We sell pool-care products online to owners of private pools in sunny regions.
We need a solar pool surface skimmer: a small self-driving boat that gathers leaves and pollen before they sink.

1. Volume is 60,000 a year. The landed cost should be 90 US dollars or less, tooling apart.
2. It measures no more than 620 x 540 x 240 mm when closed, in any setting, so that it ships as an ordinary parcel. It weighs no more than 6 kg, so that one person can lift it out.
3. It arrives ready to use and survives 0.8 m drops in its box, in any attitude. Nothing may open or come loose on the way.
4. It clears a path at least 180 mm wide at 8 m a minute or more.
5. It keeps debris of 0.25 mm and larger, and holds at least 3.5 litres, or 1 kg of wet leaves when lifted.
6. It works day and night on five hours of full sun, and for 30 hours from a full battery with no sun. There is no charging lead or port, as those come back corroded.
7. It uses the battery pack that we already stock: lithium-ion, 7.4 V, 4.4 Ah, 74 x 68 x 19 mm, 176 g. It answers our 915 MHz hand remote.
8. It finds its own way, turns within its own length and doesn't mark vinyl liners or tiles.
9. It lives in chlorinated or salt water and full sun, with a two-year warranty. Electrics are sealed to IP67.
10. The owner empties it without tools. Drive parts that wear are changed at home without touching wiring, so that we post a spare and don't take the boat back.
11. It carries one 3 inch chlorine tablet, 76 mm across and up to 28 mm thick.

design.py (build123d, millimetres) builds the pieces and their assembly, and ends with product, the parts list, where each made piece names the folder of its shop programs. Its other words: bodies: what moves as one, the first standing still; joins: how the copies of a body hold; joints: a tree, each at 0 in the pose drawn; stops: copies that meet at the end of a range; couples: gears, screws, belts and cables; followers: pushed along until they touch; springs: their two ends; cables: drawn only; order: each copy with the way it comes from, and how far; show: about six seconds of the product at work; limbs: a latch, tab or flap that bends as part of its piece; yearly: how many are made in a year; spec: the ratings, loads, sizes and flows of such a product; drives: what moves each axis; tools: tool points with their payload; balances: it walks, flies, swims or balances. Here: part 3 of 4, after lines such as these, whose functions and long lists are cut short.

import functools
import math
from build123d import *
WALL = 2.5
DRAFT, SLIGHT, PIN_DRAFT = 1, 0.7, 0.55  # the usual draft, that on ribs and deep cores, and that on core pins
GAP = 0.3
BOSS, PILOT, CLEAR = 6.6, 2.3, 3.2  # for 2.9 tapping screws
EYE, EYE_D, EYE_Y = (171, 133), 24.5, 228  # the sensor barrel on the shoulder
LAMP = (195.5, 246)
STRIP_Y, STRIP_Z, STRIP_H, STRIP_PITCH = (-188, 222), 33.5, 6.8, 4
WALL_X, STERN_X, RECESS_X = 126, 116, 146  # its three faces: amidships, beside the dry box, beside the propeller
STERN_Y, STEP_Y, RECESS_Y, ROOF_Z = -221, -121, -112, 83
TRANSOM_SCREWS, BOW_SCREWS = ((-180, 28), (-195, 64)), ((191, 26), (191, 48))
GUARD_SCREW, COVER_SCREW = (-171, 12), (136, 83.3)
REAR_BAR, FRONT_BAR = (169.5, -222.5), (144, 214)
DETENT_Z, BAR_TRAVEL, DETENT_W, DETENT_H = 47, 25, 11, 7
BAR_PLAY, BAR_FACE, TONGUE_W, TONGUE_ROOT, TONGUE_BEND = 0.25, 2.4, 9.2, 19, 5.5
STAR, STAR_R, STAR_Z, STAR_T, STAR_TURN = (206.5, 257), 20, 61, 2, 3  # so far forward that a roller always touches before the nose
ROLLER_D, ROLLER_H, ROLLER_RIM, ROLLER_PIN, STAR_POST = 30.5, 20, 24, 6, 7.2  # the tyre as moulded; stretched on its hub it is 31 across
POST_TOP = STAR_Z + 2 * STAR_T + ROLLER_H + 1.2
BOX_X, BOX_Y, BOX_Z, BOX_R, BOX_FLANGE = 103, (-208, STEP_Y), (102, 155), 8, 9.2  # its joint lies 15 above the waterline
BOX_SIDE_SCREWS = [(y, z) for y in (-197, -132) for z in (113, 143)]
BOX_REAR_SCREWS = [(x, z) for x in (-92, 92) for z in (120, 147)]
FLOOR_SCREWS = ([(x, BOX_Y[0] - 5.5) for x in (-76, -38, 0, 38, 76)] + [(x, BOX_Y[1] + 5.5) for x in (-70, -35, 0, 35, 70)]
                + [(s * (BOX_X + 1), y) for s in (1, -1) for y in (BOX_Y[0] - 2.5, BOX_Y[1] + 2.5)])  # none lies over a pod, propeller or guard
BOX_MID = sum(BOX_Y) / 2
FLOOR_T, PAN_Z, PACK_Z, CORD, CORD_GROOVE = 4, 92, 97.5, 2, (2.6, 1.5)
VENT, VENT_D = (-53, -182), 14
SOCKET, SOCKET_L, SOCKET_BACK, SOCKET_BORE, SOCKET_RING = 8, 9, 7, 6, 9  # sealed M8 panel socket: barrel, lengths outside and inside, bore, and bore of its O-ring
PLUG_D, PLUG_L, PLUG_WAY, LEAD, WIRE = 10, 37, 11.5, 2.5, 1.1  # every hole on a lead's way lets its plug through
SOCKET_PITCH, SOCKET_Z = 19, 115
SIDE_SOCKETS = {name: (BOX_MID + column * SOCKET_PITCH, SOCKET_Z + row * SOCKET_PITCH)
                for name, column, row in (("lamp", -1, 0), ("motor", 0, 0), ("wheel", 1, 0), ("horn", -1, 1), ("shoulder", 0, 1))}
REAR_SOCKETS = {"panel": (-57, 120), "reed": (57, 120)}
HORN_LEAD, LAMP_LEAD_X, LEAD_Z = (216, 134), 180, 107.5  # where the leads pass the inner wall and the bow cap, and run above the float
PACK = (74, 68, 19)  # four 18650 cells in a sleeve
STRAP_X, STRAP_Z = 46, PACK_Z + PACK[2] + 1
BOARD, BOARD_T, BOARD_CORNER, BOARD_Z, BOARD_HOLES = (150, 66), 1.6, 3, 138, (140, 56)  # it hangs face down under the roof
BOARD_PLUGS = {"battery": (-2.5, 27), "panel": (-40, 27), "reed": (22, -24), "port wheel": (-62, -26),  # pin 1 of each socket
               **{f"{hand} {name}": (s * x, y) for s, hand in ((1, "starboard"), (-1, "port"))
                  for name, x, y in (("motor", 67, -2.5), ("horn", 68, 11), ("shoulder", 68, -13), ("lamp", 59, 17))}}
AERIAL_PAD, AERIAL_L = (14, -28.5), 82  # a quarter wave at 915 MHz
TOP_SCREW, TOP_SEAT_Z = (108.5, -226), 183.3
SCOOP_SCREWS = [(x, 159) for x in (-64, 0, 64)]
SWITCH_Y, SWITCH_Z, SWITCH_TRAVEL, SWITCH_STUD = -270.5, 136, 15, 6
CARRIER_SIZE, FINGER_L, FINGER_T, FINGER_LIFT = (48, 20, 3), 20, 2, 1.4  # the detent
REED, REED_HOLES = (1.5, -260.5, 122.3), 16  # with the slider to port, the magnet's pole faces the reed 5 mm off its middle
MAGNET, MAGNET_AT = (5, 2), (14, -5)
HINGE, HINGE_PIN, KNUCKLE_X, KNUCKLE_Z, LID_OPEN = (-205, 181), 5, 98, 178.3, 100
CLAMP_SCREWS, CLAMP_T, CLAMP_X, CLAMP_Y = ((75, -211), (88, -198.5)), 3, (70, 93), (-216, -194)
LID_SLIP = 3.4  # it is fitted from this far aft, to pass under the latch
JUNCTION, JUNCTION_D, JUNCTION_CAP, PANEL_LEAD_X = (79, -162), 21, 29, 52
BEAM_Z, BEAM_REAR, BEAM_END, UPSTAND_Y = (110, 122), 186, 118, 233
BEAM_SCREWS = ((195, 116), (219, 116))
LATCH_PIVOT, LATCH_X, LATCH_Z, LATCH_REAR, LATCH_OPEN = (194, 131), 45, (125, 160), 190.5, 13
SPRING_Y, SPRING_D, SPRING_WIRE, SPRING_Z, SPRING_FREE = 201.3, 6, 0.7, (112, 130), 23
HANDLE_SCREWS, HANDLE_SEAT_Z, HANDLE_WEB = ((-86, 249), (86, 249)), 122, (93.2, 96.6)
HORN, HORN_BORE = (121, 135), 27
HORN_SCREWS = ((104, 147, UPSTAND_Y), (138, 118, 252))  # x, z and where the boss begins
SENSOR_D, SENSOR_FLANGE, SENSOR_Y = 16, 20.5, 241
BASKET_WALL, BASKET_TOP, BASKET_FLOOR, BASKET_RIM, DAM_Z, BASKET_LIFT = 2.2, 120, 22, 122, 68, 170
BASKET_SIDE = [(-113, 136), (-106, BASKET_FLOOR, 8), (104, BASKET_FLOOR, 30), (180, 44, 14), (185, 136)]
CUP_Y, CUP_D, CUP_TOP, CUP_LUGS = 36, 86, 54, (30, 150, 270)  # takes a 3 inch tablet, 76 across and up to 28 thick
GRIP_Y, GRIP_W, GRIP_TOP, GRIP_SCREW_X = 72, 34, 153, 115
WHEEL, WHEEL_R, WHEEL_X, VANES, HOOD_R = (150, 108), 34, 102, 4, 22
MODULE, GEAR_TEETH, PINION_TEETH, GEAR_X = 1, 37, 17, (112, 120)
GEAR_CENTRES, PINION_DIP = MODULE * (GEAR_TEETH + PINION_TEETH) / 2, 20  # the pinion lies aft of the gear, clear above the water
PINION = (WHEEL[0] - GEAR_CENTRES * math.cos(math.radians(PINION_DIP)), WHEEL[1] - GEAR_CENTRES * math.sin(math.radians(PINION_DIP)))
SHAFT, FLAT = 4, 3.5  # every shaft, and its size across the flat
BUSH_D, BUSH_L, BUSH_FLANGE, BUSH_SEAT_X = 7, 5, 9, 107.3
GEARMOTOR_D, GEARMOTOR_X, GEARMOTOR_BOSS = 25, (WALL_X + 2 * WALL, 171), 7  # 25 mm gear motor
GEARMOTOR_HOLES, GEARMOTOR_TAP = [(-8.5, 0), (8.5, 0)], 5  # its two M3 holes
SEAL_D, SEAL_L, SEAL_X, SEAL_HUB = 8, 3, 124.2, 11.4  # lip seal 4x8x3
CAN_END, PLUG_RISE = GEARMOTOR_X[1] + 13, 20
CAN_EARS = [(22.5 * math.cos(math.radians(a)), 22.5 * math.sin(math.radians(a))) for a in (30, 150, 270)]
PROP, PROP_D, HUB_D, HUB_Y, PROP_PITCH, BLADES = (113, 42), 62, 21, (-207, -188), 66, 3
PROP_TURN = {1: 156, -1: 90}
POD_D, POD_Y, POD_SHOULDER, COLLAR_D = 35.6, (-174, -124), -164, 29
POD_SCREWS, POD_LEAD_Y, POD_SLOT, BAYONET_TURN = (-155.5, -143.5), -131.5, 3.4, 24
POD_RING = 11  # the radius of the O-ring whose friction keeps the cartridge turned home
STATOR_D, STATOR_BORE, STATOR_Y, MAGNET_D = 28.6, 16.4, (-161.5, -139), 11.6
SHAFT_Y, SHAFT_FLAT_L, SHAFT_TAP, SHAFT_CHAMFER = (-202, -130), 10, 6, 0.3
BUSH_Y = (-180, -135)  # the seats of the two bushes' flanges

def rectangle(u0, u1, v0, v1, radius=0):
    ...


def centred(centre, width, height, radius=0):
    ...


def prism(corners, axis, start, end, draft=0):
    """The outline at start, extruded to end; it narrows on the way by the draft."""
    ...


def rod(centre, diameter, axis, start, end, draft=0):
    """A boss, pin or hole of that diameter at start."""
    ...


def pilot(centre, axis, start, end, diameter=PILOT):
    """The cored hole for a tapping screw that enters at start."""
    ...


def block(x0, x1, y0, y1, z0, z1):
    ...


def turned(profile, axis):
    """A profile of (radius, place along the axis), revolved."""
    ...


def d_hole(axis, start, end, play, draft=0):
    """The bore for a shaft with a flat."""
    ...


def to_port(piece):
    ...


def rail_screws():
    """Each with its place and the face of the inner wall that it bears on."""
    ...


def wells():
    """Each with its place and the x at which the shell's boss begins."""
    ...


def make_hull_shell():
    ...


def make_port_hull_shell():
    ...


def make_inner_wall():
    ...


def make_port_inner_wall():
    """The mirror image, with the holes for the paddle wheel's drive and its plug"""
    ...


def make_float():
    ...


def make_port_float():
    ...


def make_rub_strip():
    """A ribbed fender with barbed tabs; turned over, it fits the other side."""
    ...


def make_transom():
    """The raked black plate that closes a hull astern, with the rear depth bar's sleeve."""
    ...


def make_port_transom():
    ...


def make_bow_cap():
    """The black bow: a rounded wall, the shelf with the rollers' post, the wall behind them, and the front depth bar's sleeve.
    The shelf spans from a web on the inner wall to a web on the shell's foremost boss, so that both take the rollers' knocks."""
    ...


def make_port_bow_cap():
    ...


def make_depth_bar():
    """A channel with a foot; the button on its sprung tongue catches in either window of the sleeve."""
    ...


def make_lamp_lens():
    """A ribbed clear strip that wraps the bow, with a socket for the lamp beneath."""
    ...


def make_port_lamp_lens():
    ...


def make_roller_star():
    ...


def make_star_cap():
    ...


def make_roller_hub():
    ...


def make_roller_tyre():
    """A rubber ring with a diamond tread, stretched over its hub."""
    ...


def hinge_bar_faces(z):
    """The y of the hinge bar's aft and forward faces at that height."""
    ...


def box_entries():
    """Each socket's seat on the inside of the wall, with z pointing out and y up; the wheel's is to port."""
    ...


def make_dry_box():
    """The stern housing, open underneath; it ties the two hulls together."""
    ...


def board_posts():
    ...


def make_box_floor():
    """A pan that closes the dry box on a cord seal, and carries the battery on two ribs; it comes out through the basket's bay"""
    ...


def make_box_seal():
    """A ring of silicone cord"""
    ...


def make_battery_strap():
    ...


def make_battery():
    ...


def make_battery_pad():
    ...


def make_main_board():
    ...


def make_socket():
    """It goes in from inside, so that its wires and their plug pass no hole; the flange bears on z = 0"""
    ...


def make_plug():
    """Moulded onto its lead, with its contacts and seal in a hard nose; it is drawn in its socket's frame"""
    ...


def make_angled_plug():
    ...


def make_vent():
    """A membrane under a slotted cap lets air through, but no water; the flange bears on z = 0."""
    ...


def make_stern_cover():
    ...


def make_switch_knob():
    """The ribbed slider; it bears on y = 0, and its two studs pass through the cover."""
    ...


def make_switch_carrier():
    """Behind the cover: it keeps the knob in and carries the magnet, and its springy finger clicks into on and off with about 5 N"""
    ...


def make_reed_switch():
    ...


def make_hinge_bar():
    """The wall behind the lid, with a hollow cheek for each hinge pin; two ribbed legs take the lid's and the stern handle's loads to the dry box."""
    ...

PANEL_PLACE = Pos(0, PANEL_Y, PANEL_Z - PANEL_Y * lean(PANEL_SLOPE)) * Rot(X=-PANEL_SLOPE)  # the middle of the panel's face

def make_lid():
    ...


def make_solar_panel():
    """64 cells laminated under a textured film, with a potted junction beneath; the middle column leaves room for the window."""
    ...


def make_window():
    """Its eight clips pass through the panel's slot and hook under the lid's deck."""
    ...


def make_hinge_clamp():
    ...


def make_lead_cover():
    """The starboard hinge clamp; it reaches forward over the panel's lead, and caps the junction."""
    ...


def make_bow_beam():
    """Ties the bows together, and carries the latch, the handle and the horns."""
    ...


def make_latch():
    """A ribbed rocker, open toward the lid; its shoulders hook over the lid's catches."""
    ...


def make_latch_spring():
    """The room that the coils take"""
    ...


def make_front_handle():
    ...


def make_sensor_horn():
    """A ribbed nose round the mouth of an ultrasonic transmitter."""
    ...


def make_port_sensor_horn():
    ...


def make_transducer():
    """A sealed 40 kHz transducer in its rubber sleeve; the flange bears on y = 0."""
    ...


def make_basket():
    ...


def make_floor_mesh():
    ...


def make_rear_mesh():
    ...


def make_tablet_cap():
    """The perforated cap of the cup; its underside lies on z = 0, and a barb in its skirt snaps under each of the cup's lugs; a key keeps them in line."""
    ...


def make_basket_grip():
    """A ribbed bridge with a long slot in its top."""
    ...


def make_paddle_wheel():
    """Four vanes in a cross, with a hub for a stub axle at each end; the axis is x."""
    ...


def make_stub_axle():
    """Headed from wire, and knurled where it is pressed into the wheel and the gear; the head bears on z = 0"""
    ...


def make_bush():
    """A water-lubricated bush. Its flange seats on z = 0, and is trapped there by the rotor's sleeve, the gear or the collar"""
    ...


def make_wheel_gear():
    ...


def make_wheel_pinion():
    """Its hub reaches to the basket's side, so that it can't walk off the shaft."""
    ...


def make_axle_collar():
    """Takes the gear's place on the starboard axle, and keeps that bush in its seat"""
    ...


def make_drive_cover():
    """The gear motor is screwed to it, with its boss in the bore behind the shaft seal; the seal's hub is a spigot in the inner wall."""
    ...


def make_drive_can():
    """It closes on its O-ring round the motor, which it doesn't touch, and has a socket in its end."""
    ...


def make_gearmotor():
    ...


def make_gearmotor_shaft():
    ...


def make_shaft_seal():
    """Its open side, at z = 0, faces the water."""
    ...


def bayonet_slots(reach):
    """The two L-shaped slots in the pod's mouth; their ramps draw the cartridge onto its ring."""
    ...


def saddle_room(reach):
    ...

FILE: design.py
def make_motor_pod():
    """The stator is potted in from ahead, its lead dropping into a slot; the cartridge is twisted in from astern. Turned over, it fits the other side."""
    aft, fore = POD_Y
    reach = RECESS_X - PROP[0]
    with BuildPart() as hollow:
        add(saddle_room(reach + 1))
        add([rod((0, 0), POD_D - 0.4, "y", fore, aft, DRAFT), *(rod((y, 0), BOSS, "x", reach + 2, 10, -DRAFT) for y in POD_SCREWS)], mode=Mode.SUBTRACT)
    with BuildPart() as pod:
        add(rod((0, 0), POD_D, "y", fore, aft, DRAFT))
        add(prism(rectangle(10, reach + 3, -11.3, 11.3), "y", fore, -163.5, SLIGHT) & block(0, reach, -170, -120, -20, 20))
        add(hollow.part, mode=Mode.SUBTRACT)
        add(rod((0, 0), STATOR_D + 0.1, "y", STATOR_Y[0], fore, -DRAFT), mode=Mode.SUBTRACT)
        add(rod((0, 0), 32, "y", fore - 2, fore), mode=Mode.SUBTRACT)
        add(rod((0, 0), COLLAR_D + 0.2, "y", POD_SHOULDER, aft, -DRAFT), mode=Mode.SUBTRACT)
        add(rod((0, 0), STATOR_BORE + 1, "y", POD_SHOULDER, STATOR_Y[0]), mode=Mode.SUBTRACT)
        add(rod((0, 0), 2 * POD_RING + CORD_GROOVE[0], "y", POD_SHOULDER, POD_SHOULDER + CORD_GROOVE[1]) - rod((0, 0), 2 * POD_RING - CORD_GROOVE[0], "y", POD_SHOULDER, fore), mode=Mode.SUBTRACT)
        add(bayonet_slots(20), mode=Mode.SUBTRACT)
        add([pilot((y, 0), "x", reach, 17.5) for y in POD_SCREWS], mode=Mode.SUBTRACT)
        add(prism(rectangle(13, reach + 1, -POD_SLOT / 2, POD_SLOT / 2), "y", POD_LEAD_Y - POD_SLOT / 2, fore + 1, -DRAFT), mode=Mode.SUBTRACT)
        add(prism(centred((0, 0), 3, POD_D + 2), "y", fore - 5, fore + 1, -DRAFT), mode=Mode.SUBTRACT)  # lets the air out and the water in
    return pod.part


def make_pod_cap():
    """Its tongue closes the lead's slot."""
    fore = POD_Y[1]
    with BuildPart() as cap:
        add(turned([(0, fore - 0.4), (10, fore - 0.4), (12, fore - 2), (15.9, fore - 2), (15.9, fore), (13, fore), (10.8, fore + 1.6), (0, fore + 1.6)], "y"))
        add(block(15, RECESS_X - PROP[0] - GAP, fore - 2, fore, -POD_SLOT / 2, POD_SLOT / 2))
    return cap.part


def make_stator():
    """Six wound poles, encapsulated"""
    start, end = STATOR_Y
    with BuildPart() as stator:
        add(turned([(STATOR_BORE / 2, start), (STATOR_D / 2, start), (STATOR_D / 2, end), (STATOR_BORE / 2, end)], "y"))
        add([Rot(Y=60 * k) * block(-0.6, 0.6, start, end, 7, 12.5) for k in range(6)], mode=Mode.SUBTRACT)
    return stator.part


def make_rotor():
    """A magnet ring, overmoulded with a sleeve whose ends bear on the bushes"""
    start, end = BUSH_Y[0] + 1.2, BUSH_Y[1] - 1.2
    with BuildPart() as rotor:
        add(turned([(SHAFT / 2 + 0.02, start), (3.5, start), (3.5, STATOR_Y[0]), (MAGNET_D / 2, STATOR_Y[0]),
                    (MAGNET_D / 2, STATOR_Y[1]), (3.5, STATOR_Y[1]), (3.5, end), (SHAFT / 2 + 0.02, end)], "y"))
    return rotor.part


def make_cartridge_nose():
    """The aft half of the motor cartridge: the bush's seat, four holes that flush it, the notches for the key and two bayonet lugs."""
    seat, aft, r = BUSH_Y[0], HUB_Y[1] + 0.8, COLLAR_D / 2
    with BuildPart() as nose:
        add(turned([(2.6, aft), (9.8, aft, 1), (10.3, -176), (r - 0.2, -176), (r, POD_SHOULDER), (r - 2, POD_SHOULDER), (r - 2.05, POD_SHOULDER - 2), (r - 3, POD_SHOULDER - 2), (r - 3.2, -173.5),
                    (8.2, -173.5), (7.9, aft + 2.2), (5.6, aft + 2.2), (5.4, seat), (BUSH_D / 2 - 0.02, seat), (BUSH_D / 2 - 0.02, aft + 2), (2.6, aft + 2)], "y"))
        add([Rot(Y=45 + 90 * k) * prism(rectangle(-2, 2, 11.6, 16), "y", -177, -174.7) for k in range(4)], mode=Mode.SUBTRACT)
        add([Rot(Y=90 * k) * rod((0, 6.75), 2, "y", aft, aft + 2.3) for k in range(4)], mode=Mode.SUBTRACT)
        add([Rot(Y=BAYONET_TURN + 180 * k) * prism(rectangle(-2.2, 2.2, r - 1, r + 2), "y", POD_SHOULDER - 0.3, POD_SHOULDER - 3.3) for k in range(2)])
    return nose.part


def make_rotor_can():
    """The thin cup in which the rotor runs wet; four windows and a hole in its end let the water through to both sides of the bush"""
    seat, foot, r = BUSH_Y[1], POD_SHOULDER - 2, COLLAR_D / 2 - 2.15
    with BuildPart() as can:
        add(turned([(6.75, foot), (r, foot), (r, POD_SHOULDER - 0.1), (7.95, POD_SHOULDER - 0.1), (7.5, seat + 1.6), (5.2, seat + 1.6), (5, seat + 7.6), (0, seat + 7.6),
                    (0, seat + 6), (BUSH_D / 2 - 0.02, seat + 6), (BUSH_D / 2 - 0.02, seat), (6.3, seat)], "y"))
        add([Rot(Y=90 * k) * prism(rectangle(-1.5, 1.5, 5.3, 9), "y", seat - 3, seat + 2, -DRAFT) for k in range(4)], mode=Mode.SUBTRACT)
        add(rod((0, 0), 3.5, "y", seat + 5, seat + 8), mode=Mode.SUBTRACT)
    return can.part


def make_prop_shaft():
    """Along z from its aft end; the flat drives the propeller"""
    length = SHAFT_Y[1] - SHAFT_Y[0]
    with BuildPart() as shaft:
        Cylinder(SHAFT / 2, length, align=(Align.CENTER, Align.CENTER, Align.MIN))
        chamfer(shaft.edges().filter_by(GeomType.CIRCLE), SHAFT_CHAMFER)
        add(block(-SHAFT, SHAFT, FLAT - SHAFT / 2, SHAFT, 0, SHAFT_FLAT_L), mode=Mode.SUBTRACT)
        add([rod((0, 0), 2, "z", 0, SHAFT_TAP), turned([(0, 0), (0.8, 0), (0.8, SHAFT_TAP + 1.5), (0, SHAFT_TAP + 2)], "z")], mode=Mode.SUBTRACT)
    return shaft.part


def polar(r, degrees, y):
    return Vector(r * math.cos(math.radians(degrees)), y, r * math.sin(math.radians(degrees)))


def helicoid(angles, root, tip, ahead=0):
    """A slab along the screw's surface, of that half thickness at root and tip; it may reach further ahead, and spreads a little as it does."""
    sections = []
    for k in range(6):
        angle = angles[0] + (angles[1] - angles[0]) * k / 5
        reach = polar((k - 2.5) * ahead / 100, angle + 90, ahead)
        y = HUB_Y[0] + 2.4 + PROP_PITCH * angle / 360
        sections.append(Wire.make_polygon([polar(7, angle, y - root), polar(32, angle, y - tip), polar(32, angle, y + tip) + reach, polar(7, angle, y + root) + reach]))
    return Solid.make_loft(sections)


def blade():
    """One blade of a left-handed screw; its trailing tip lies toward +x."""
    r, y = PROP_D / 2, HUB_Y[0] - 5
    plan = Wire([Edge.make_spline([polar(*p, y) for p in ((9, 2), (17, 6), (24, 3), (r - 1.2, -1), (r, 3), (r, 25), (r - 0.6, 52), (r - 3.5, 72), (20, 81), (9, 76))]),
                 Edge.make_three_point_arc(polar(9, 76, y), polar(9, 40, y), polar(9, 2, y))])
    return helicoid((-10, 100), 1.3, 0.65) & Solid.extrude(Face(plan), (0, 30, 0))


@functools.cache
def make_propeller():
    aft, fore = HUB_Y
    r = HUB_D / 2
    with BuildPart() as propeller:
        add(turned([(0, aft), (r - 0.3, aft, 0.8), (r, fore), (0, fore)], "y"))
        # Ahead of each blade the hub's draft runs the other way
        add([Rot(Y=360 / BLADES * k) * helicoid((-5, 97), 0, 0, 30) - rod((0, 0), HUB_D - 1.2, "y", aft, fore + 1, DRAFT) for k in range(BLADES)], mode=Mode.SUBTRACT)
        add([Rot(Y=360 / BLADES * k) * blade() for k in range(BLADES)])
        add(turned([(4.2, aft + 2.2), (r - 2.7, aft + 2.2), (r - 2.4, fore), (0, fore), (0, SHAFT_Y[0] + SHAFT_FLAT_L - 0.5), (4, SHAFT_Y[0] + SHAFT_FLAT_L - 0.5)], "y"), mode=Mode.SUBTRACT)
        add([d_hole("y", SHAFT_Y[0], fore, 0.02, -PIN_DRAFT), rod((0, 0), 2.1, "y", aft, fore, -DRAFT), rod((0, 0), 5.3, "y", aft, aft + 2.3)], mode=Mode.SUBTRACT)
    return propeller.part


def make_port_propeller():
    return to_port(make_propeller())


# ---- Standard parts
def make_screw(diameter, length, head, height, tip):
    """A cross-recessed pan head screw."""
    r = diameter / 2
    with BuildPart() as screw:
        add(turned([(0, -length), (tip[0] / 2, -length), (r, tip[1] - length), (r, 0), (head / 2, 0), (head / 2, 0.55 * height), (0.33 * head, height), (0, height)], "z"))
        with Locations((0, 0, height)), PolarLocations(0, 2, angular_range=180):
            Box(0.5 * head, 0.13 * head, height, mode=Mode.SUBTRACT)
    return screw.part


def make_tapping_screw(length):
    return make_screw(2.9, length, 5.5, 2.4, (0.6, 2.3))


def make_nut():
    """The thin M8 nut of a socket or vent."""
    with BuildPart() as nut:
        with BuildSketch():
            RegularPolygon(6.5, 6, major_radius=False)
            Circle(SOCKET / 2, mode=Mode.SUBTRACT)
        extrude(amount=4)
        add(turned([(0, 0), (6.5, 0), (7.6, 0.8), (7.6, 3.2), (6.5, 4), (0, 4)], "z"), mode=Mode.INTERSECT)
    return nut.part


def make_disc(diameter, low, high, bore=0):
    """Washers and magnets."""
    edge = min(0.1 * diameter, 0.1 * (high - low))
    with BuildPart() as disc:
        add(turned([(bore / 2, low), (diameter / 2 - edge, low), (diameter / 2, low + edge), (diameter / 2, high - edge), (diameter / 2 - edge, high), (bore / 2, high)], "z"))
    return disc.part


def make_grooved_pin(diameter, length):
    r, ridge = diameter / 2, 0.04
    with BuildPart() as pin:
        add(turned([(0, 0), (r - 0.3, 0), (r, 0.6), (r, 0.55 * length), (r + ridge, 0.62 * length), (r + ridge, length - 0.3), (r - 0.3, length), (0, length)], "z"))
    return pin.part


def make_lamp():
    with BuildPart() as lamp:
        add(turned([(0, -4), (1.2, -4), (1.2, -1), (1.9, -1), (1.9, 0), (1.5, 0), (1.5, 4.4, 1.4), (0, 4.4)], "z"))
    return lamp.part


# ---- Places
SIDES = (1, -1)


def facing(at, way):
    """Puts a piece's origin at a point, with its z along the way."""
    return Location(Plane(at, z_dir=way))


def sideways(spots, outward):
    """Screws along x on both sides, from (x, (y, z)); their heads look outboard (1) or inboard (-1)."""
    return [facing((s * x, *at), (s * outward, 0, 0)) for s in SIDES for x, at in spots]


def drive(side):
    return Pos(side * PROP[0], 0, PROP[1]) * Rot(Y=90 - 90 * side)


def spinner(side):
    return Pos(side * PROP[0], 0, PROP[1]) * Rot(Y=side * PROP_TURN[side])


def star(side):
    return Pos(side * STAR[0], STAR[1], STAR_Z) * Rot(Z=90 - side * (90 - STAR_TURN))


ROLLERS = [star(s) * Rot(Z=120 * k) * Pos(STAR_R, 0, STAR_T + 0.5 + ROLLER_H / 2) for s in SIDES for k in range(3)]
BARS = [Pos(s * x, y) * Rot(Z=turn) for (x, y), turn in ((REAR_BAR, 0), (FRONT_BAR, 180)) for s in SIDES]
WHEEL_DRIVE = Location(Plane((0, *PINION), x_dir=(0, -1, 0), z_dir=(-1, 0, 0)))
SLIDER = Pos(-SWITCH_TRAVEL / 2, SWITCH_Y - 0.1, SWITCH_Z)
CARRIER = SLIDER * Pos(Y=WALL + 0.4)
BOARD_PLACE = Pos(0, BOX_MID, BOARD_Z) * Rot(X=180)
MESHED = WHEEL_DRIVE * Rot(Z=90 - PINION_DIP)  # its y runs from the pinion to the gear
# The sockets lean with the box's walls; the last one is in the wheel drive's can
SOCKETS = {**{name: seat * Rot(X=-DRAFT) for name, seat in box_entries().items()}, "can": WHEEL_DRIVE * Pos(Z=CAN_END) * Rot(Z=PLUG_RISE)}
VENT_PLACE = Pos(*VENT, BOX_Z[1]) * Rot(X=180)
FITTINGS = [*SOCKETS.values(), VENT_PLACE]
REAR_LEAN = math.degrees(math.atan2(BASKET_SIDE[1][0] - BASKET_SIDE[0][0], BASKET_SIDE[0][1] - BASKET_FLOOR))
UP, DOWN, FORE, AFT = (0, 0, 1), (0, 0, -1), (0, 1, 0), (0, -1, 0)

# Each set of screws: its length, and its places
SCREWS = {
    "strap": (9.5, [facing((s * STRAP_X, BOX_MID, STRAP_Z + WALL), UP) for s in SIDES]),
    "board": (9.5, [facing((*at, BOARD_Z - BOARD_T), DOWN) for at in board_posts()]),
    "transom": (9.5, sideways([(RECESS_X, at) for at in TRANSOM_SCREWS], -1)),
    "bow cap": (9.5, sideways([(WALL_X, at) for at in BOW_SCREWS], -1)),
    "star": (9.5, [facing((s * STAR[0], STAR[1], POST_TOP + 0.8), UP) for s in SIDES]),
    "horn top": (9.5, [facing((s * HORN_SCREWS[0][0], UPSTAND_Y - 2.3, HORN_SCREWS[0][1]), AFT) for s in SIDES]),
    "grip": (9.5, [facing((s * GRIP_SCREW_X, GRIP_Y, BASKET_TOP + WALL), UP) for s in SIDES]),
    "clamp": (9.5, [facing((s * x, y, KNUCKLE_Z - CLAMP_T), DOWN) for s in SIDES for x, y in CLAMP_SCREWS]),
    "cover top": (9.5, [facing((s * TOP_SCREW[0], TOP_SCREW[1], TOP_SEAT_Z + 1.3), UP) for s in SIDES]),
    "guard": (9.5, sideways([(RECESS_X - 2.4, GUARD_SCREW)], -1)),
    "hinge bar": (9.5, [facing((x, hinge_bar_faces(z)[0], z), AFT) for x, z in BOX_REAR_SCREWS]),
    "scoop": (9.5, [facing((x, hinge_bar_faces(z)[1], z), FORE) for x, z in SCOOP_SCREWS]),
    "floor": (13, [facing((*at, BOX_Z[0] - FLOOR_T), DOWN) for at in FLOOR_SCREWS]),
    "pod": (13, sideways([(RECESS_X + WALL, (y, PROP[1])) for y in POD_SCREWS], 1)),
    "can": (13, [WHEEL_DRIVE * facing((*at, WALL_X), DOWN) for at in CAN_EARS]),
    "box": (13, sideways([(STERN_X + WALL, at) for at in BOX_SIDE_SCREWS], 1)),
    "beam": (13, sideways([(WALL_X + WALL, at) for at in BEAM_SCREWS], 1)),
    "handle": (13, [facing((*at, HANDLE_SEAT_Z - WALL), DOWN) for at in HANDLE_SCREWS]),
    "well": (13, sideways([(x - WALL, at) for at, x in wells()], -1)),
    "rail": (22, sideways([(face, at) for at, face in rail_screws()], -1)),
    "horn foot": (32, [facing((s * HORN_SCREWS[1][0], UPSTAND_Y - 2.9, HORN_SCREWS[1][1]), AFT) for s in SIDES]),
}
SCREW_NAMES = {9.5: "Short screw", 13: "Screw", 22: "Rail screw", 32: "Horn screw"}
SMALL_SCREWS = ([CARRIER * facing((x, CARRIER_SIZE[2], 0), FORE) for x in (-SWITCH_STUD, SWITCH_STUD)]
                + [facing((REED[0] + s * REED_HOLES / 2, REED[1] + 2, REED[2]), FORE) for s in SIDES]
                + [facing((s * COVER_SCREW[0], STERN_Y - 2, COVER_SCREW[1]), AFT) for s in SIDES])


def screw_places(length):
    return [place for size, places in SCREWS.values() if size == length for place in places]


def screws(name, side=0):
    """The copies in a set of screws; those of one side, if that is given."""
    length, places = SCREWS[name]
    return [f"{SCREW_NAMES[length]}-{k + 1}" for k, place in enumerate(screw_places(length))
            if any(place is p for p in places) and place.position.X * side >= 0]


def copies(name, *numbers):
    return [f"{name}-{n}" for n in numbers]


def copied(piece, places):
    return [place * piece for place in places]


if __name__ == "__main__":
    bush = make_bush()
    assembly = Compound(children=[
        Location() * make_dry_box(),  # Dry box-1
        Location() * make_box_floor(),  # Box floor-1
        Pos(Z=BOX_Z[0] - CORD_GROOVE[1] + CORD / 2 - 0.2) * make_box_seal(),  # Box seal-1
        *copied(make_socket(), SOCKETS.values()),  # Socket
        VENT_PLACE * make_vent(),  # Vent-1
        *copied(Torus(SOCKET_RING / 2 + 0.5, 0.5), [place * Pos(Z=-0.375) for place in FITTINGS]),  # Socket ring
        *copied(make_nut(), [place * Pos(Z=WALL) for place in FITTINGS]),  # Socket nut
        *copied(make_plug(), [place for name, place in SOCKETS.items() if name != "can"]),  # Plug
        SOCKETS["can"] * make_angled_plug(),  # Angled plug-1
        Pos(0, BOX_MID, PACK_Z) * make_battery(),  # Battery-1
        Pos(0, BOX_MID, STRAP_Z) * make_battery_pad(),  # Battery pad-1
        Pos(0, BOX_MID, STRAP_Z) * make_battery_strap(),  # Battery strap-1
        BOARD_PLACE * make_main_board(),  # Main board-1
        Location() * make_hull_shell(),  # Starboard hull shell-1
        Location() * make_port_hull_shell(),  # Port hull shell-1
        Location() * make_inner_wall(),  # Starboard inner wall-1
        Location() * make_port_inner_wall(),  # Port inner wall-1
        Location() * make_float(),  # Starboard float-1
        Location() * make_port_float(),  # Port float-1
        Location() * make_transom(),  # Starboard transom-1
        Location() * make_port_transom(),  # Port transom-1
        Location() * make_bow_cap(),  # Starboard bow cap-1
        Location() * make_port_bow_cap(),  # Port bow cap-1
        *copied(make_rub_strip(), [Pos(Z=STRIP_Z) * Rot(Y=90 - 90 * s) for s in SIDES]),  # Rub strip
        *copied(make_depth_bar(), BARS),  # Depth bar
        Location() * make_lamp_lens(),  # Starboard lamp lens-1
        Location() * make_port_lamp_lens(),  # Port lamp lens-1
        *copied(make_lamp(), [Pos(s * LAMP[0], LAMP[1], 95) for s in SIDES]),  # Lamp
        *copied(make_roller_star(), [star(s) for s in SIDES]),  # Roller star
        *copied(make_star_cap(), [star(s) * Pos(Z=STAR_T + ROLLER_H + 1) for s in SIDES]),  # Star cap
        *copied(make_roller_hub(), ROLLERS),  # Roller hub
        *copied(make_roller_tyre(), ROLLERS),  # Roller tyre
        *copied(make_disc(9, 0, 0.8, 3.2), [Pos(s * STAR[0], STAR[1], POST_TOP) for s in SIDES]),  # Star washer
        Location() * make_stern_cover(),  # Stern cover-1
        SLIDER * make_switch_knob(),  # Switch knob-1
        CARRIER * make_switch_carrier(),  # Switch carrier-1
        CARRIER * facing((MAGNET_AT[0], 2.6, MAGNET_AT[1]), FORE) * make_disc(MAGNET[0], 0, MAGNET[1]),  # Switch magnet-1
        Pos(*REED) * make_reed_switch(),  # Reed switch-1
        Location() * make_hinge_bar(),  # Hinge bar-1
        *copied(make_grooved_pin(HINGE_PIN, 40), sideways([(81.6, HINGE)], 1)),  # Hinge pin
        Location() * make_lid(),  # Lid-1
        PANEL_PLACE * make_solar_panel(),  # Solar panel-1
        PANEL_PLACE * make_window(),  # Window-1
        Location() * make_hinge_clamp(),  # Hinge clamp-1
        Location() * make_lead_cover(),  # Lead cover-1
        Location() * make_bow_beam(),  # Bow beam-1
        Location() * make_latch(),  # Latch-1
        *copied(make_grooved_pin(3, 12), sideways([(LATCH_X - 7, LATCH_PIVOT)], 1)),  # Latch pin
        Pos(0, SPRING_Y, SPRING_Z[0]) * make_latch_spring(),  # Latch spring-1
        Location() * make_front_handle(),  # Front handle-1
        Location() * make_sensor_horn(),  # Starboard sensor horn-1
        Location() * make_port_sensor_horn(),  # Port sensor horn-1
        *copied(make_transducer(), [Pos(s * x, y, z) for (x, z), y in ((HORN, SENSOR_Y), (EYE, EYE_Y - 1)) for s in SIDES]),  # Transducer
        Location() * make_basket(),  # Basket-1
        Pos(Z=BASKET_FLOOR) * make_floor_mesh(),  # Floor mesh-1
        Pos(0, *BASKET_SIDE[1][:2]) * Rot(X=REAR_LEAN) * Pos(Z=8) * make_rear_mesh(),  # Rear mesh-1
        Pos(0, CUP_Y, CUP_TOP) * make_tablet_cap(),  # Tablet cap-1
        Pos(Y=GRIP_Y) * make_basket_grip(),  # Basket grip-1
        Pos(0, *WHEEL) * make_paddle_wheel(),  # Paddle wheel-1
        *copied(make_stub_axle(), sideways([(GEAR_X[1], WHEEL)], 1)),  # Stub axle
        MESHED * Pos(0, GEAR_CENTRES, GEAR_X[0]) * make_wheel_gear(),  # Wheel gear-1
        facing((GEAR_X[0], *WHEEL), (1, 0, 0)) * make_axle_collar(),  # Axle collar-1
        MESHED * Pos(Z=GEAR_X[0]) * make_wheel_pinion(),  # Wheel pinion-1
        WHEEL_DRIVE * make_drive_cover(),  # Drive cover-1
        WHEEL_DRIVE * make_drive_can(),  # Drive can-1
        WHEEL_DRIVE * make_gearmotor(),  # Gear motor-1
        MESHED * make_gearmotor_shaft(),  # Gear motor shaft-1
        *copied(make_screw(3, 6, 5.6, 2.4, (2.3, 0.4)), [WHEEL_DRIVE * facing((*at, WALL_X + WALL), DOWN) for at in GEARMOTOR_HOLES]),  # Motor screw
        WHEEL_DRIVE * Pos(Z=SEAL_X) * make_shaft_seal(),  # Shaft seal-1
        WHEEL_DRIVE * Pos(Z=WALL_X + 2 * WALL + 0.55) * Torus(15.75, 0.75),  # Can seal-1
        *copied(make_motor_pod(), [drive(s) for s in SIDES]),  # Motor pod
        *copied(Torus(POD_RING, CORD / 2), [drive(s) * facing((0, POD_SHOULDER + 0.7, 0), FORE) for s in SIDES]),  # Pod ring
        *copied(make_pod_cap(), [drive(s) for s in SIDES]),  # Pod cap
        *copied(make_stator(), [drive(s) for s in SIDES]),  # Stator
        *copied(make_rotor(), [spinner(s) for s in SIDES]),  # Rotor
        *copied(make_cartridge_nose(), [drive(s) for s in SIDES]),  # Cartridge nose
        *copied(make_rotor_can(), [drive(s) for s in SIDES]),  # Rotor can
        *copied(bush, [drive(s) * facing((0, y, 0), way) for s in SIDES for y, way in zip(BUSH_Y, (FORE, AFT))] + sideways([(BUSH_SEAT_X, WHEEL)], 1)),  # Bush
        *copied(make_prop_shaft(), [spinner(s) * Location(Plane((0, SHAFT_Y[0], 0), x_dir=(-1, 0, 0), z_dir=FORE)) for s in SIDES]),  # Propeller shaft
        spinner(1) * make_propeller(),  # Starboard propeller-1
        spinner(-1) * make_port_propeller(),  # Port propeller-1
        *copied(make_disc(5, 0, 0.5, 2.2), [spinner(s) * facing((0, HUB_Y[0] + 2.3, 0), AFT) for s in SIDES]),  # Spring washer
        *copied(make_screw(2, 6, 4, 1.6, (1.5, 0.25)), [spinner(s) * facing((0, HUB_Y[0] + 1.8, 0), AFT) for s in SIDES]),  # Propeller screw
        *copied(make_screw(2.2, 9.5, 4.2, 1.8, (0.4, 1.8)), SMALL_SCREWS),  # Small screw
        *copied(make_tapping_screw(9.5), screw_places(9.5)),  # Short screw
        *copied(make_tapping_screw(13), screw_places(13)),  # Screw
        *copied(make_tapping_screw(22), screw_places(22)),  # Rail screw
        *copied(make_tapping_screw(32), screw_places(32)),  # Horn screw
    ])


# ---- The product
WHITE, BLACK, GREY, PALE = "white plastic", "#1c1c1e plastic", "#a9adb0 plastic", "#e4e4e2 plastic"
ACETAL, STAINLESS = "acetal (POM)", "stainless steel 316"
HANDS = {1: "Starboard", -1: "Port"}
HANDED = {"hull shell": ("ASA", WHITE), "inner wall": ("ASA", BLACK), "float": ("foam", "black foam"), "transom": ("ASA", BLACK), "bow cap": ("PP-GF30", BLACK),
          "lamp lens": ("PC", "clear"), "sensor horn": ("ASA", BLACK), "propeller": ("PP-GF30", BLACK)}
# Bearings, gears and springs that pool water wets are polyolefins, which bear its chlorine
MADE = {
    **{f"{hand} {name}": look for name, look in HANDED.items() for hand in HANDS.values()},
    "Dry box": ("ASA", BLACK), "Box floor": ("ASA", BLACK), "Battery strap": ("ASA", BLACK),
    "Main board": ("FR4", "green"), "Rub strip": ("rubber EPDM", "black rubber"), "Depth bar": ("PP", PALE),
    "Roller star": ("PBT-GF30", BLACK), "Star cap": ("PBT-GF30", BLACK), "Roller hub": ("PP", BLACK), "Roller tyre": ("rubber EPDM", "black rubber"),
    "Stern cover": ("ASA", BLACK), "Switch knob": ("ASA", GREY), "Switch carrier": ("ASA", BLACK), "Hinge bar": ("ASA", BLACK),
    "Lid": ("ASA", BLACK), "Window": ("PC", "clear"), "Hinge clamp": (ACETAL, BLACK), "Lead cover": (ACETAL, BLACK),
    "Bow beam": ("ASA", BLACK), "Latch": ("ASA", GREY), "Latch spring": (STAINLESS, "stainless steel"), "Front handle": ("ASA", GREY),
    "Basket": ("PP", BLACK), "Tablet cap": ("PP", GREY), "Basket grip": ("PP", GREY), "Paddle wheel": ("PP", BLACK), "Stub axle": (STAINLESS, "stainless steel"),
    "Wheel gear": ("HDPE", BLACK), "Wheel pinion": ("PP", BLACK), "Axle collar": ("PP", BLACK), "Drive cover": ("ASA", BLACK), "Drive can": ("ASA", BLACK),
    "Motor pod": ("PBT-GF30", BLACK), "Pod cap": ("PBT-GF30", GREY), "Cartridge nose": ("PBT-GF30", BLACK), "Rotor can": ("PBT-GF30", BLACK),
    "Bush": ("HDPE", PALE), "Propeller shaft": (STAINLESS, "stainless steel"),
}
MOTOR = "frameless brushless motor 28 mm, 7.4 V 2 W, potted stator and encapsulated rotor"
GEARMOTOR = "brushless gear motor 25 mm, sensorless, 7.4 V 2 W, 46:1, 150 rpm, with long shaft"
PLUG = {"material": "PVC", "finish": BLACK, "grams": 3}
BARREL = {"male": True, "d": SOCKET, "pitch": 1, "from": (0, 0, 0)}
MESH = {"bought": "PP filter mesh, 200 um, cut to size", "material": "PP", "finish": "clear", "flexible": True}
BOUGHT = {
    "Box seal": {"bought": "silicone O-ring cord 2 mm, 50 Shore A, ring of 570 mm", "material": "silicone", "finish": "black rubber"},
    "Socket": {"bought": "sealed M8 push-fit panel socket, 3 poles, keyed, 30 V 3 A, IP67, rear mounting, with wires", "finish": BLACK, "grams": 3, "threads": [{**BARREL, "to": (0, 0, SOCKET_L)}]},
    "Plug": {"bought": "sealed M8 push-fit plug, 3 poles, keyed, 30 V 3 A, IP67, moulded on its lead", **PLUG},
    "Angled plug": {"bought": "sealed M8 push-fit angled plug, 3 poles, keyed, 30 V 3 A, IP67, moulded on its lead", **PLUG},
    "Vent": {"bought": "pressure vent M8x1 with ePTFE membrane, IP68", "finish": BLACK, "grams": 2, "threads": [{**BARREL, "to": (0, 0, SOCKET_L - 1)}]},
    "Socket ring": {"bought": "ORING 9x1"},
    "Socket nut": {"bought": "ISO4035 M8x1", "material": STAINLESS, "finish": "stainless steel"},
    "Battery": {"bought": "lithium-ion battery pack 7.4 V 4.4 Ah (2S2P 18650) with protection board and thermistor", "finish": "blue plastic", "grams": 176},
    "Battery pad": {"bought": "self-adhesive foam tape 1.5 mm", "material": "foam", "finish": "black rubber"},
    "Lamp": {"bought": "red and green LED lamp 3 mm, 2 V 10 mA, with lead", "finish": "clear"},
    "Star washer": {"bought": "washer DIN 9021 3.2, A4", "material": STAINLESS, "finish": "stainless steel"},
    "Switch magnet": {"bought": "MAGNET 5x2"},
    "Reed switch": {"bought": "potted reed switch with flange, 30 V 0.5 A", "finish": BLACK, "grams": 3},
    "Hinge pin": {"bought": "grooved pin ISO 8745 5x40, A4", "material": STAINLESS, "finish": "stainless steel"},
    "Latch pin": {"bought": "grooved pin ISO 8745 3x12, A4", "material": STAINLESS, "finish": "stainless steel"},
    "Solar panel": {"bought": "ETFE solar panel 18 V 10 W with potted junction", "finish": "#2c2b38 plastic", "material": "PET", "grams": 260, "flexible": True},
    "Transducer": {"bought": "sealed ultrasonic transducer 40 kHz, 16 mm, 10 V, in rubber sleeve", "finish": "black rubber", "grams": 7},
    "Floor mesh": MESH, "Rear mesh": {**MESH, "bought": "PP filter mesh strip, 200 um, cut to size"},
    "Gear motor": {"bought": GEARMOTOR, "finish": "steel", "grams": 70,
                   "threads": [{"male": False, "d": 3, "pitch": 0.5, "from": (*at, GEARMOTOR_X[0]), "to": (*at, GEARMOTOR_X[0] + GEARMOTOR_TAP)} for at in GEARMOTOR_HOLES]},

    "Motor screw": {"bought": "sealing screw M3x6, pan head with O-ring, A4", "material": STAINLESS, "finish": "stainless steel",
                    "threads": [{"male": True, "d": 3, "pitch": 0.5, "from": (0, 0, 0), "to": (0, 0, -6)}]},
    "Gear motor shaft": {"bought": GEARMOTOR, "material": STAINLESS, "finish": "stainless steel", "grams": 3},
    "Shaft seal": {"bought": "radial lip seal 4x8x3", "material": "rubber FKM", "finish": "black rubber"},
    "Can seal": {"bought": "ORING 30x1.5"},
    "Pod ring": {"bought": "ORING 20x2"},
    "Spring washer": {"bought": "DIN137 M2", "material": STAINLESS, "finish": "stainless steel"},
    "Stator": {"bought": MOTOR, "finish": "copper", "grams": 48},
    "Rotor": {"bought": MOTOR, "finish": "dark grey plastic", "grams": 14},
    "Propeller screw": {"bought": "ISO7045 M2x6", "material": STAINLESS, "finish": "stainless steel"},
    "Small screw": {"bought": "TAPPING 2.2x9.5", "material": STAINLESS, "finish": "stainless steel"},
    **{name: {"bought": f"TAPPING 2.9x{length}", "material": STAINLESS, "finish": "stainless steel"} for length, name in SCREW_NAMES.items()},
}
PIECES = {name: {"folder": name.lower().replace(" ", "_"), "material": material, "finish": finish} for name, (material, finish) in MADE.items()}
NUMBER = {1: 1, -1: 2}  # of a copy on each side
BAR_NAMES = [f"{end} {hand.lower()} bar" for end in ("rear", "front") for hand in HANDS.values()]
SLEEVES = [f"{hand} {name}-1" for name in ("transom", "bow cap") for hand in HANDS.values()]
X, PORT = (1, 0, 0), (-1, 0, 0)


def sided(side, name):
    """The handed piece of that side, or that side's copy of a common one."""
    return f"{HANDS[side]} {name}-1" if name in HANDED else f"{name}-{NUMBER[side]}"


def body(side, name):
    return f"{HANDS[side].lower()} {name}"


def cartridge_bushes(side):
    return copies("Bush", 2 * NUMBER[side] - 1, 2 * NUMBER[side])


def rollers(side):
    return range(3 * NUMBER[side] - 2, 3 * NUMBER[side] + 1)


def numbers(*names):
    """The copy numbers of those sockets, and of their rings, nuts and plugs."""
    return [list(SOCKETS).index(name) + 1 for name in names]


def outward(name, by=1):
    return tuple(Plane(SOCKETS[name]).z_dir * by)


def put(names, way, travel, **more):
    return {"put": [names] if isinstance(names, str) else names, "from": way, "travel": travel, **more}


def group(name, first, *steps):
    return {"group": name, "steps": [{"put": [first]}, *steps]}


BODIES = {
    "frame": [],
    **{body(s, "propeller"): [sided(s, name) for name in ("propeller", "Propeller shaft", "Rotor", "Propeller screw", "Spring washer")] for s in SIDES},
    "basket": ["Basket-1", "Floor mesh-1", "Rear mesh-1", "Tablet cap-1", "Basket grip-1", "Bush-5", "Bush-6", *screws("grip")],
    "paddle wheel": ["Paddle wheel-1", "Stub axle-1", "Stub axle-2", "Wheel gear-1", "Axle collar-1"],
    "pinion": ["Wheel pinion-1", "Gear motor shaft-1"],
    "lid": ["Lid-1", "Solar panel-1", "Window-1", "Hinge clamp-1", "Lead cover-1", *screws("clamp")],
    "latch": ["Latch-1"],
    "switch": ["Switch knob-1", "Switch carrier-1", "Switch magnet-1", *copies("Small screw", 1, 2)],
    **{name: [f"Depth bar-{k + 1}"] for k, name in enumerate(BAR_NAMES)},
    **{body(s, "star"): [sided(s, "Roller star"), sided(s, "Star cap")] for s in SIDES},
    **{f"roller {k}": [f"Roller hub-{k}", f"Roller tyre-{k}"] for s in SIDES for k in rollers(s)},
}

JOINS = [
    *([sided(s, a), sided(s, b), how] for s in SIDES for a, b, how in (
        ("Rotor", "Propeller shaft", "glue"), ("Stator", "Motor pod", "glue"), ("Pod cap", "Motor pod", "glue"), ("Rotor can", "Cartridge nose", "glue"),
        ("Rub strip", "hull shell", "snap"), ("lamp lens", "hull shell", "glue"), ("Lamp", "lamp lens", "glue"), ("Transducer", "sensor horn", "glue"),
        ("Star cap", "Roller star", "glue"))),
    *([f"Transducer-{NUMBER[s] + 2}", sided(s, "hull shell"), "glue"] for s in SIDES),
    *([bush, sided(s, seat), "press"] for s in SIDES for bush, seat in zip(cartridge_bushes(s), ("Cartridge nose", "Rotor can"))),
    *([f"{a}-{k}", f"{b}-1", how] for k in (1, 2) for a, b, how in (
        ("Hinge pin", "Hinge bar", "press"), ("Latch pin", "Bow beam", "press"), ("Stub axle", "Paddle wheel", "press"))),
    *([f"Plug-{k}", f"Socket-{k}", "press"] for k in range(1, len(SOCKETS))), ["Angled plug-1", f"Socket-{len(SOCKETS)}", "press"],
    *([f"Roller tyre-{k}", f"Roller hub-{k}", "press"] for s in SIDES for k in rollers(s)),
    ["Bush-5", "Basket-1", "press"], ["Bush-6", "Basket-1", "press"], ["Tablet cap-1", "Basket-1", "snap"],
    ["Floor mesh-1", "Basket-1", "weld"], ["Rear mesh-1", "Basket-1", "weld"],
    ["Wheel gear-1", "Stub axle-2", "press"], ["Axle collar-1", "Stub axle-1", "press"], ["Wheel pinion-1", "Gear motor shaft-1", "press"], ["Shaft seal-1", "Drive cover-1", "press"],
    ["Battery pad-1", "Battery strap-1", "glue"], ["Switch magnet-1", "Switch carrier-1", "glue"],
    ["Solar panel-1", "Lid-1", "snap"], ["Window-1", "Lid-1", "snap"],
]

JOINTS = [
    *({"name": body(s, "propeller"), "type": "hinge", "on": "frame", "moves": body(s, "propeller"), "at": (s * PROP[0], HUB_Y[1], PROP[1]), "axis": (0, -s, 0)} for s in SIDES),
    {"name": "latch", "type": "hinge", "on": "frame", "moves": "latch", "at": (0, *LATCH_PIVOT), "axis": PORT, "range": (0, LATCH_OPEN)},
    # Lid and basket are lifted by hand and fall back on their stops; fully open, the lid rests past centre
    {"name": "lid", "type": "hinge", "on": "frame", "moves": "lid", "at": (0, *HINGE), "axis": X, "range": (0, LID_OPEN), "after": {"latch": LATCH_OPEN}, "holds_by": "hand"},
    {"name": "basket", "type": "slide", "on": "frame", "moves": "basket", "at": (0, GRIP_Y, BASKET_TOP), "axis": UP, "range": (0, BASKET_LIFT), "comes_out": True,
     "holds_by": "hand", "after": {"latch": LATCH_OPEN, "lid": LID_OPEN}},
    {"name": "paddle wheel", "type": "hinge", "on": "basket", "moves": "paddle wheel", "at": (0, *WHEEL), "axis": PORT},
    {"name": "pinion", "type": "hinge", "on": "frame", "moves": "pinion", "at": (-WALL_X, *PINION), "axis": PORT},
    {"name": "switch", "type": "slide", "on": "frame", "moves": "switch", "at": (0, SWITCH_Y, SWITCH_Z), "axis": X, "range": (0, SWITCH_TRAVEL),
     "holds_by": ["Switch carrier-1", "Stern cover-1"]},
    *({"name": name, "type": "slide", "on": "frame", "moves": name, "at": tuple(place.position + (0, 0, DETENT_Z)), "axis": DOWN, "range": (0, BAR_TRAVEL), "comes_out": True,
       "lifted": True, "after": {f"{name} tongue": TONGUE_BEND}, "holds_by": [f"Depth bar-{k + 1}", SLEEVES[k]]} for k, (name, place) in enumerate(zip(BAR_NAMES, BARS))),
    *({"name": body(s, "star"), "type": "hinge", "on": "frame", "moves": body(s, "star"), "at": (s * STAR[0], STAR[1], STAR_Z), "axis": UP} for s in SIDES),
    *({"name": f"roller {k}", "type": "hinge", "on": body(s, "star"), "moves": f"roller {k}", "at": tuple(ROLLERS[k - 1].position), "axis": UP} for s in SIDES for k in rollers(s)),
]


def socket_steps(name, path):
    """A socket with its O-ring, put through the wall from inside, and its nut."""
    k, = numbers(name)
    return [group(f"{name} socket", f"Socket-{k}", put(f"Socket ring-{k}", outward(name), 12)), {"put": [f"@{name} socket"], "path": path}, put(f"Socket nut-{k}", outward(name), 15)]


def plug_in(*names):
    return put(copies("Plug", *numbers(*names)), outward(names[0]), 15)


def wall_steps(s):
    """One inner wall with all that it carries, screwed to the dry box and the bow beam."""
    out, inward = (s, 0, 0), (-s, 0, 0)
    pod, wall = body(s, "pod"), body(s, "wall")
    wheel_drive = [
        group("wheel drive", "Drive cover-1", put("Shaft seal-1", inward, 10), put(["Gear motor-1", "Gear motor shaft-1"], out, 30), put(copies("Motor screw", 1, 2), inward, 15),
              group("drive can", "Drive can-1", *socket_steps("can", [outward("can", -70)]), put("Can seal-1", inward, 10)), put("@drive can", out, 60)),
        put("@wheel drive", out, 40), put(screws("can"), inward, 20), put("Wheel pinion-1", inward, 15), put("Angled plug-1", out, 15)]
    return [
        group(wall, sided(s, "inner wall"),
              group(pod, sided(s, "Motor pod"), put(sided(s, "Stator"), FORE, 45), put(sided(s, "Pod cap"), FORE, 10), put(sided(s, "Pod ring"), AFT, 15)),
              put(f"@{pod}", inward, 30), put(screws("pod", s), out, 20),
              put(sided(s, "transom"), out, 30), put(screws("transom", s), inward, 15),
              put(sided(s, "bow cap"), out, 100), put(screws("bow cap", s), inward, 15),
              *(wheel_drive if s < 0 else [])),
        put(f"@{wall}", out, 60), *([put("@bow", inward, 30)] if s > 0 else []), put(screws("box", s) + screws("beam", s), out, 20),
    ]


def shell_steps(s):
    """The rollers, and the shell that closes the hull once its leads are plugged in."""
    out, inward = (s, 0, 0), (-s, 0, 0)
    star, shell = body(s, "star"), body(s, "shell")
    return [
        group(star, sided(s, "Roller star"),
              *(step for k in rollers(s) for step in (group(f"roller {k}", f"Roller hub-{k}", put(f"Roller tyre-{k}", UP, 25)), put(f"@roller {k}", UP, 30))),
              put(sided(s, "Star cap"), UP, 10)),
        put(f"@{star}", UP, 35), put(sided(s, "Star washer"), UP, 10), put(screws("star", s), UP, 15),
        group(shell, sided(s, "hull shell"), put(sided(s, "Rub strip"), out, 15), put(f"Transducer-{NUMBER[s] + 2}", FORE, 40),
              put(sided(s, "lamp lens"), UP, 20), put(sided(s, "Lamp"), DOWN, 15), put(sided(s, "float"), inward, 120)),
        plug_in(*(name for name in SOCKETS if name.startswith(HANDS[s].lower()))),
        put(f"@{shell}", out, 130), put(screws("rail", s), inward, 30), {"put": screws("well", s), "path": [(-s * 120, 0, 0), (0, 0, -70)]},
    ]


def cartridge_steps(s):
    """A motor cartridge, twisted into its pod, and its propeller."""
    aft_bush, fore_bush = cartridge_bushes(s)
    rotor, can, cartridge = (body(s, name) for name in ("rotor", "can", "cartridge"))
    return [
        group(cartridge, sided(s, "Cartridge nose"), put(aft_bush, FORE, 25),
              group(rotor, sided(s, "Propeller shaft"), put(sided(s, "Rotor"), FORE, 55)), put(f"@{rotor}", FORE, 45),
              group(can, sided(s, "Rotor can"), put(fore_bush, AFT, 40)), put(f"@{can}", FORE, 45)),
        put(f"@{cartridge}", AFT, 55, turn={"at": (s * PROP[0], POD_Y[0], PROP[1]), "axis": AFT, "angle": BAYONET_TURN}),
        put(sided(s, "propeller"), AFT, 20), put(sided(s, "Spring washer"), AFT, 6), put(sided(s, "Propeller screw"), AFT, 12),
    ]


ORDER = [
    # The dry box is wired, shut and leak-tested first; every lead is plugged in from outside later
    {"put": ["Dry box-1"]}, *(step for name in box_entries() for step in socket_steps(name, [outward(name, -18), (0, 0, -50)])),
    group("vent", "Vent-1", put(f"Socket ring-{len(FITTINGS)}", DOWN, 12)), put("@vent", UP, 15), put(f"Socket nut-{len(FITTINGS)}", DOWN, 60),
    put("Main board-1", DOWN, 55), put(screws("board"), DOWN, 60),
    group("floor", "Box floor-1", put("Box seal-1", UP, 35), put("Battery-1", UP, 35),
          group("strap", "Battery strap-1", put("Battery pad-1", DOWN, 5)), put("@strap", UP, 15), put(screws("strap"), UP, 15)),
    put("@floor", DOWN, 40), put(screws("floor"), DOWN, 20),
    group("bow", "Bow beam-1", put("Latch spring-1", UP, 20), put("Latch-1", UP, 40), put("Latch pin-1", X, 15), put("Latch pin-2", PORT, 15),
          put("Front handle-1", UP, 40), put(screws("handle"), DOWN, 25),
          *(step for s in SIDES for step in (group(body(s, "horn"), sided(s, "sensor horn"), put(sided(s, "Transducer"), FORE, 45)), put("@" + body(s, "horn"), FORE, 40))),
          put(screws("horn top") + screws("horn foot"), AFT, 35)),
    *wall_steps(1), *shell_steps(1), *wall_steps(-1), *shell_steps(-1),
    group("basket", "Basket-1", put("Floor mesh-1", DOWN, 5), put("Rear mesh-1", AFT, 10), put("Tablet cap-1", UP, 15), put("Basket grip-1", UP, 15), put(screws("grip"), UP, 15),
          put("Bush-5", X, 20), put("Bush-6", PORT, 20), put("Paddle wheel-1", UP, 70),
          group("collar", "Stub axle-1", put("Axle collar-1", PORT, 35)), put("@collar", X, 35),
          group("gear", "Stub axle-2", put("Wheel gear-1", X, 35)), put("@gear", PORT, 35)),
    put("@basket", UP, 180),
    group("lid", "Lid-1", put("Solar panel-1", UP, 20), put("Window-1", UP, 15),
          group("hinge", "Hinge bar-1", put("Hinge pin-1", X, 45), put("Hinge pin-2", PORT, 45)), put("@hinge", DOWN, 25),
          {"put": ["Hinge clamp-1", "Lead cover-1"], "path": [(0, 0, -5), (0, 10, -10)]}, put(screws("clamp"), DOWN, 15)),
    {"put": ["@lid"], "path": [(0, -LID_SLIP, 0.25), (0, 0, 80)]}, put(screws("hinge bar"), AFT, 20),
    group("stern", "Stern cover-1", put("Switch knob-1", AFT, 15),
          group("carrier", "Switch carrier-1", put("Switch magnet-1", FORE, 10)), put("@carrier", FORE, 15),
          put("Reed switch-1", FORE, 15), put(copies("Small screw", 1, 2, 3, 4), FORE, 15)),
    plug_in(*REAR_SOCKETS), put("@stern", AFT, 70),
    {"put": screws("scoop"), "path": [(0, 105, 0), (0, 40, -14), (-330, 0, 0)]},  # in through the side slot; they are driven with the lid open
    put(screws("cover top"), UP, 15), put(copies("Small screw", 5, 6), AFT, 15), put(screws("guard", 1), PORT, 12), put(screws("guard", -1), X, 12),
    *cartridge_steps(1), *cartridge_steps(-1), put(copies("Depth bar", 1, 2, 3, 4), DOWN, 50),
]


def cable(d, *spots, colour="black"):
    """Each spot is a point and a heading, on the frame unless its body is named first."""
    return {"d": d, "finish": f"{colour} rubber", "through": [["frame", *spot][-3:] for spot in spots]}


def socket_axis(name, along):
    """A point on a socket's axis, heading into the housing."""
    return tuple((SOCKETS[name] * Pos(Z=along)).position), outward(name, -1)


def header(name):
    """The end of a lead, rising into its header on the board; the keyed JST plug isn't drawn"""
    x, y = BOARD_PLUGS[name]
    return (x, BOX_MID - y - 1, BOARD_Z - BOARD_T - 6), UP


def on_side(side, *spots):
    return [((side * at[0], *at[1:]), (side * heading[0], *heading[1:])) for at, heading in spots]


def wires(name, across, *spots):
    """A socket's loose wires, side by side: one for each pole of its load."""
    poles = 3 if name in ("motor", "wheel", "lamp") else 2
    return [cable(WIRE, *((tuple(Vector(at) + Vector(across) * 1.2 * WIRE * (k - (poles - 1) / 2)), heading) for at, heading in spots), colour=colour)
            for k, colour in enumerate(("brown", "blue", "black")[:poles])]


def pigtail(side, name):
    """The wires from a socket in the box's side to the board."""
    (y, z), ((x, header_y, _), _) = SIDE_SOCKETS[name], header(body(side, name))
    bends = [((85, y, z - 7), (-0.5, 0, -1))] if z > SOCKET_Z else []
    return wires(name, FORE, socket_axis(body(side, name), -SOCKET_BACK), *on_side(side, *bends, ((abs(x) + 9, (y + header_y) / 2, min(z, 119.5)), PORT)), header(body(side, name)))


def hull_lead(side, name, *way):
    """A sheathed lead of two or three cores from a part in one hull to its plug. The way is given for starboard."""
    return cable(LEAD, *on_side(side, *way), socket_axis(body(side, name), PLUG_L))


def along_float(side, x):
    """Aft over the float; to port, over the wheel's drive too."""
    return ((x, 175, LEAD_Z), AFT), ((x, PINION[0], LEAD_Z + 10 * (side < 0)), AFT), ((x, 70, LEAD_Z), AFT), ((x, -120, LEAD_Z), AFT)


def angled_plug_tail():
    tail = SOCKETS["can"] * Pos(PLUG_L - 15, 0, SOCKET_L + PLUG_D / 2 + 1)
    return (-tail.position.X, tail.position.Y, tail.position.Z), tuple(Plane(tail).x_dir)


AERIAL = (AERIAL_PAD[0], BOX_MID - AERIAL_PAD[1], BOARD_Z)
CABLES = [
    *(lead for s in SIDES for lead in (
        hull_lead(s, "motor", ((PROP[0] + 9.3, STATOR_Y[1], PROP[1]), FORE), ((PROP[0] + 16.8, POD_LEAD_Y + 0.3, PROP[1]), X), ((RECESS_X + WALL, POD_LEAD_Y, PROP[1]), X),
                  ((159, -134, 56), UP), ((156, -158, 92), (-0.4, -0.3, 1)), ((147, BOX_MID, 105), (-0.3, 0, 1))),
        hull_lead(s, "horn", ((HORN[0], SENSOR_Y - 10, HORN[1]), AFT), ((WALL_X + WALL / 2, *HORN_LEAD), (1, -1, -0.2)), ((140, 205, 122), (0.5, -0.5, -0.8)),
                  *along_float(s, 154), ((154, -165, LEAD_Z + 1), AFT), ((148, -183, 123), UP)),
        hull_lead(s, "shoulder", ((EYE[0], EYE_Y - 11, EYE[1]), AFT), ((160, 203, 122), (-0.6, -0.4, -0.7)), *along_float(s, 150), ((150, -148, LEAD_Z + 3), (0, -1, 0.3)), ((147, -163, 124), UP)),
        hull_lead(s, "lamp", ((LAMP[0], LAMP[1] - 1, 92), (-0.3, -1, 0)), ((LAMP_LEAD_X, 208.5, 104), (-0.5, -1, 0.2)), *along_float(s, 158), ((158, -168, LEAD_Z), AFT)))),
    hull_lead(-1, "wheel", angled_plug_tail(), ((184, 80, LEAD_Z), (-1, -1, 0)), ((155, 55, LEAD_Z + 4), (-1, -1, 0)), ((146, 30, LEAD_Z), AFT), ((146, -130, LEAD_Z + 2), AFT)),
    *wires("wheel", FORE, socket_axis("can", -SOCKET_BACK), ((-GEARMOTOR_X[1], *PINION), X)),
    *(wire for s in SIDES for name in SIDE_SOCKETS if body(s, name) in SOCKETS for wire in pigtail(s, name)),
    cable(LEAD, ((REED[0] + 11.5, REED[1] + 2.5, REED[2] + 5.5), X), ((35, -256, 124), X), ((49, -252, 120), (1, 0.5, 0)), socket_axis("reed", PLUG_L)),
    *wires("reed", (1, 0, 1), socket_axis("reed", -SOCKET_BACK), ((60, -170, 114), FORE), ((52, -146, 118), (-1, 0.6, 0.2)), ((31, -141.5, 120.5), PORT), header("reed")),
    # The panel's lead lies under its cover, twists along the hinge's axis, and drops behind the dry box
    cable(LEAD, ("lid", (JUNCTION[0], JUNCTION[1] - JUNCTION_D / 2, KNUCKLE_Z + 1.5), AFT), ("lid", (JUNCTION[0], -194, KNUCKLE_Z + 1.5), AFT), ("lid", (69, *HINGE), PORT),
          ((PANEL_LEAD_X, HINGE[0], 169), DOWN), ((48, -212.5, 152), (-0.4, -0.2, -1)), ((30, -212.5, 138), PORT), ((-25, -213, 132), PORT), ((-38, -228, 128), AFT),
          ((-47, -251, 122), PORT), socket_axis("panel", PLUG_L)),
    *wires("panel", (1, 0, 1), socket_axis("panel", -SOCKET_BACK), ((-50, -187, 119.5), X), header("panel")),
    # The battery's plus, minus and thermistor wires, with a loop for taking the floor off
    *(cable(1.6, ((30 - x, BOX_MID - PACK[1] / 2, PACK_Z + 10), (0, -0.9, 1)), ((30 - x, -195, 121.5), FORE), ((17, -179 - x, 120), PORT), ((x, -187, 122), (0, -1, 0.4)),
            ((x, *header("battery")[0][1:]), UP), colour=colour) for colour, x in (("red", -2.5), ("black", 0), ("white", 2.5))),
    # The aerial: a stiff wire that stands off the board's back, and lies under the roof
    cable(1, (AERIAL, UP), ((AERIAL[0] - 6, AERIAL[1] + 5, BOARD_Z + 10), PORT), ((AERIAL[0] + 8 - AERIAL_L, AERIAL[1] + 5, BOARD_Z + 10), PORT), colour="white"),
]

product = {
    "name": "Solar pool surface skimmer",
    "yearly": 60000,
    "pieces": {**PIECES, **BOUGHT},
    "bodies": BODIES,
    "joins": JOINS,
    "joints": JOINTS,
    "stops": [{"joint": "latch", "at": 0, "between": ["Latch-1", "Bow beam-1"]}, {"joint": "latch", "at": LATCH_OPEN, "between": ["Latch-1", "Bow beam-1"]},
              {"joint": "lid", "at": 0, "between": ["Lid-1", "Bow beam-1"]}, {"joint": "lid", "at": LID_OPEN, "between": ["Lid-1", "Hinge bar-1"]},
              {"joint": "basket", "at": 0, "between": ["Basket-1", "Starboard inner wall-1"]},
              *({"joint": "switch", "at": end, "between": ["Switch knob-1", "Stern cover-1"]} for end in (0, SWITCH_TRAVEL)),
              *({"joint": name, "at": 0, "between": [f"Depth bar-{k + 1}", SLEEVES[k]]} for k, name in enumerate(BAR_NAMES))],
    "couples": [{"follows": "pinion", "drive": "paddle wheel", "ratio": -GEAR_TEETH / PINION_TEETH, "between": ["Wheel pinion-1", "Wheel gear-1"]}],
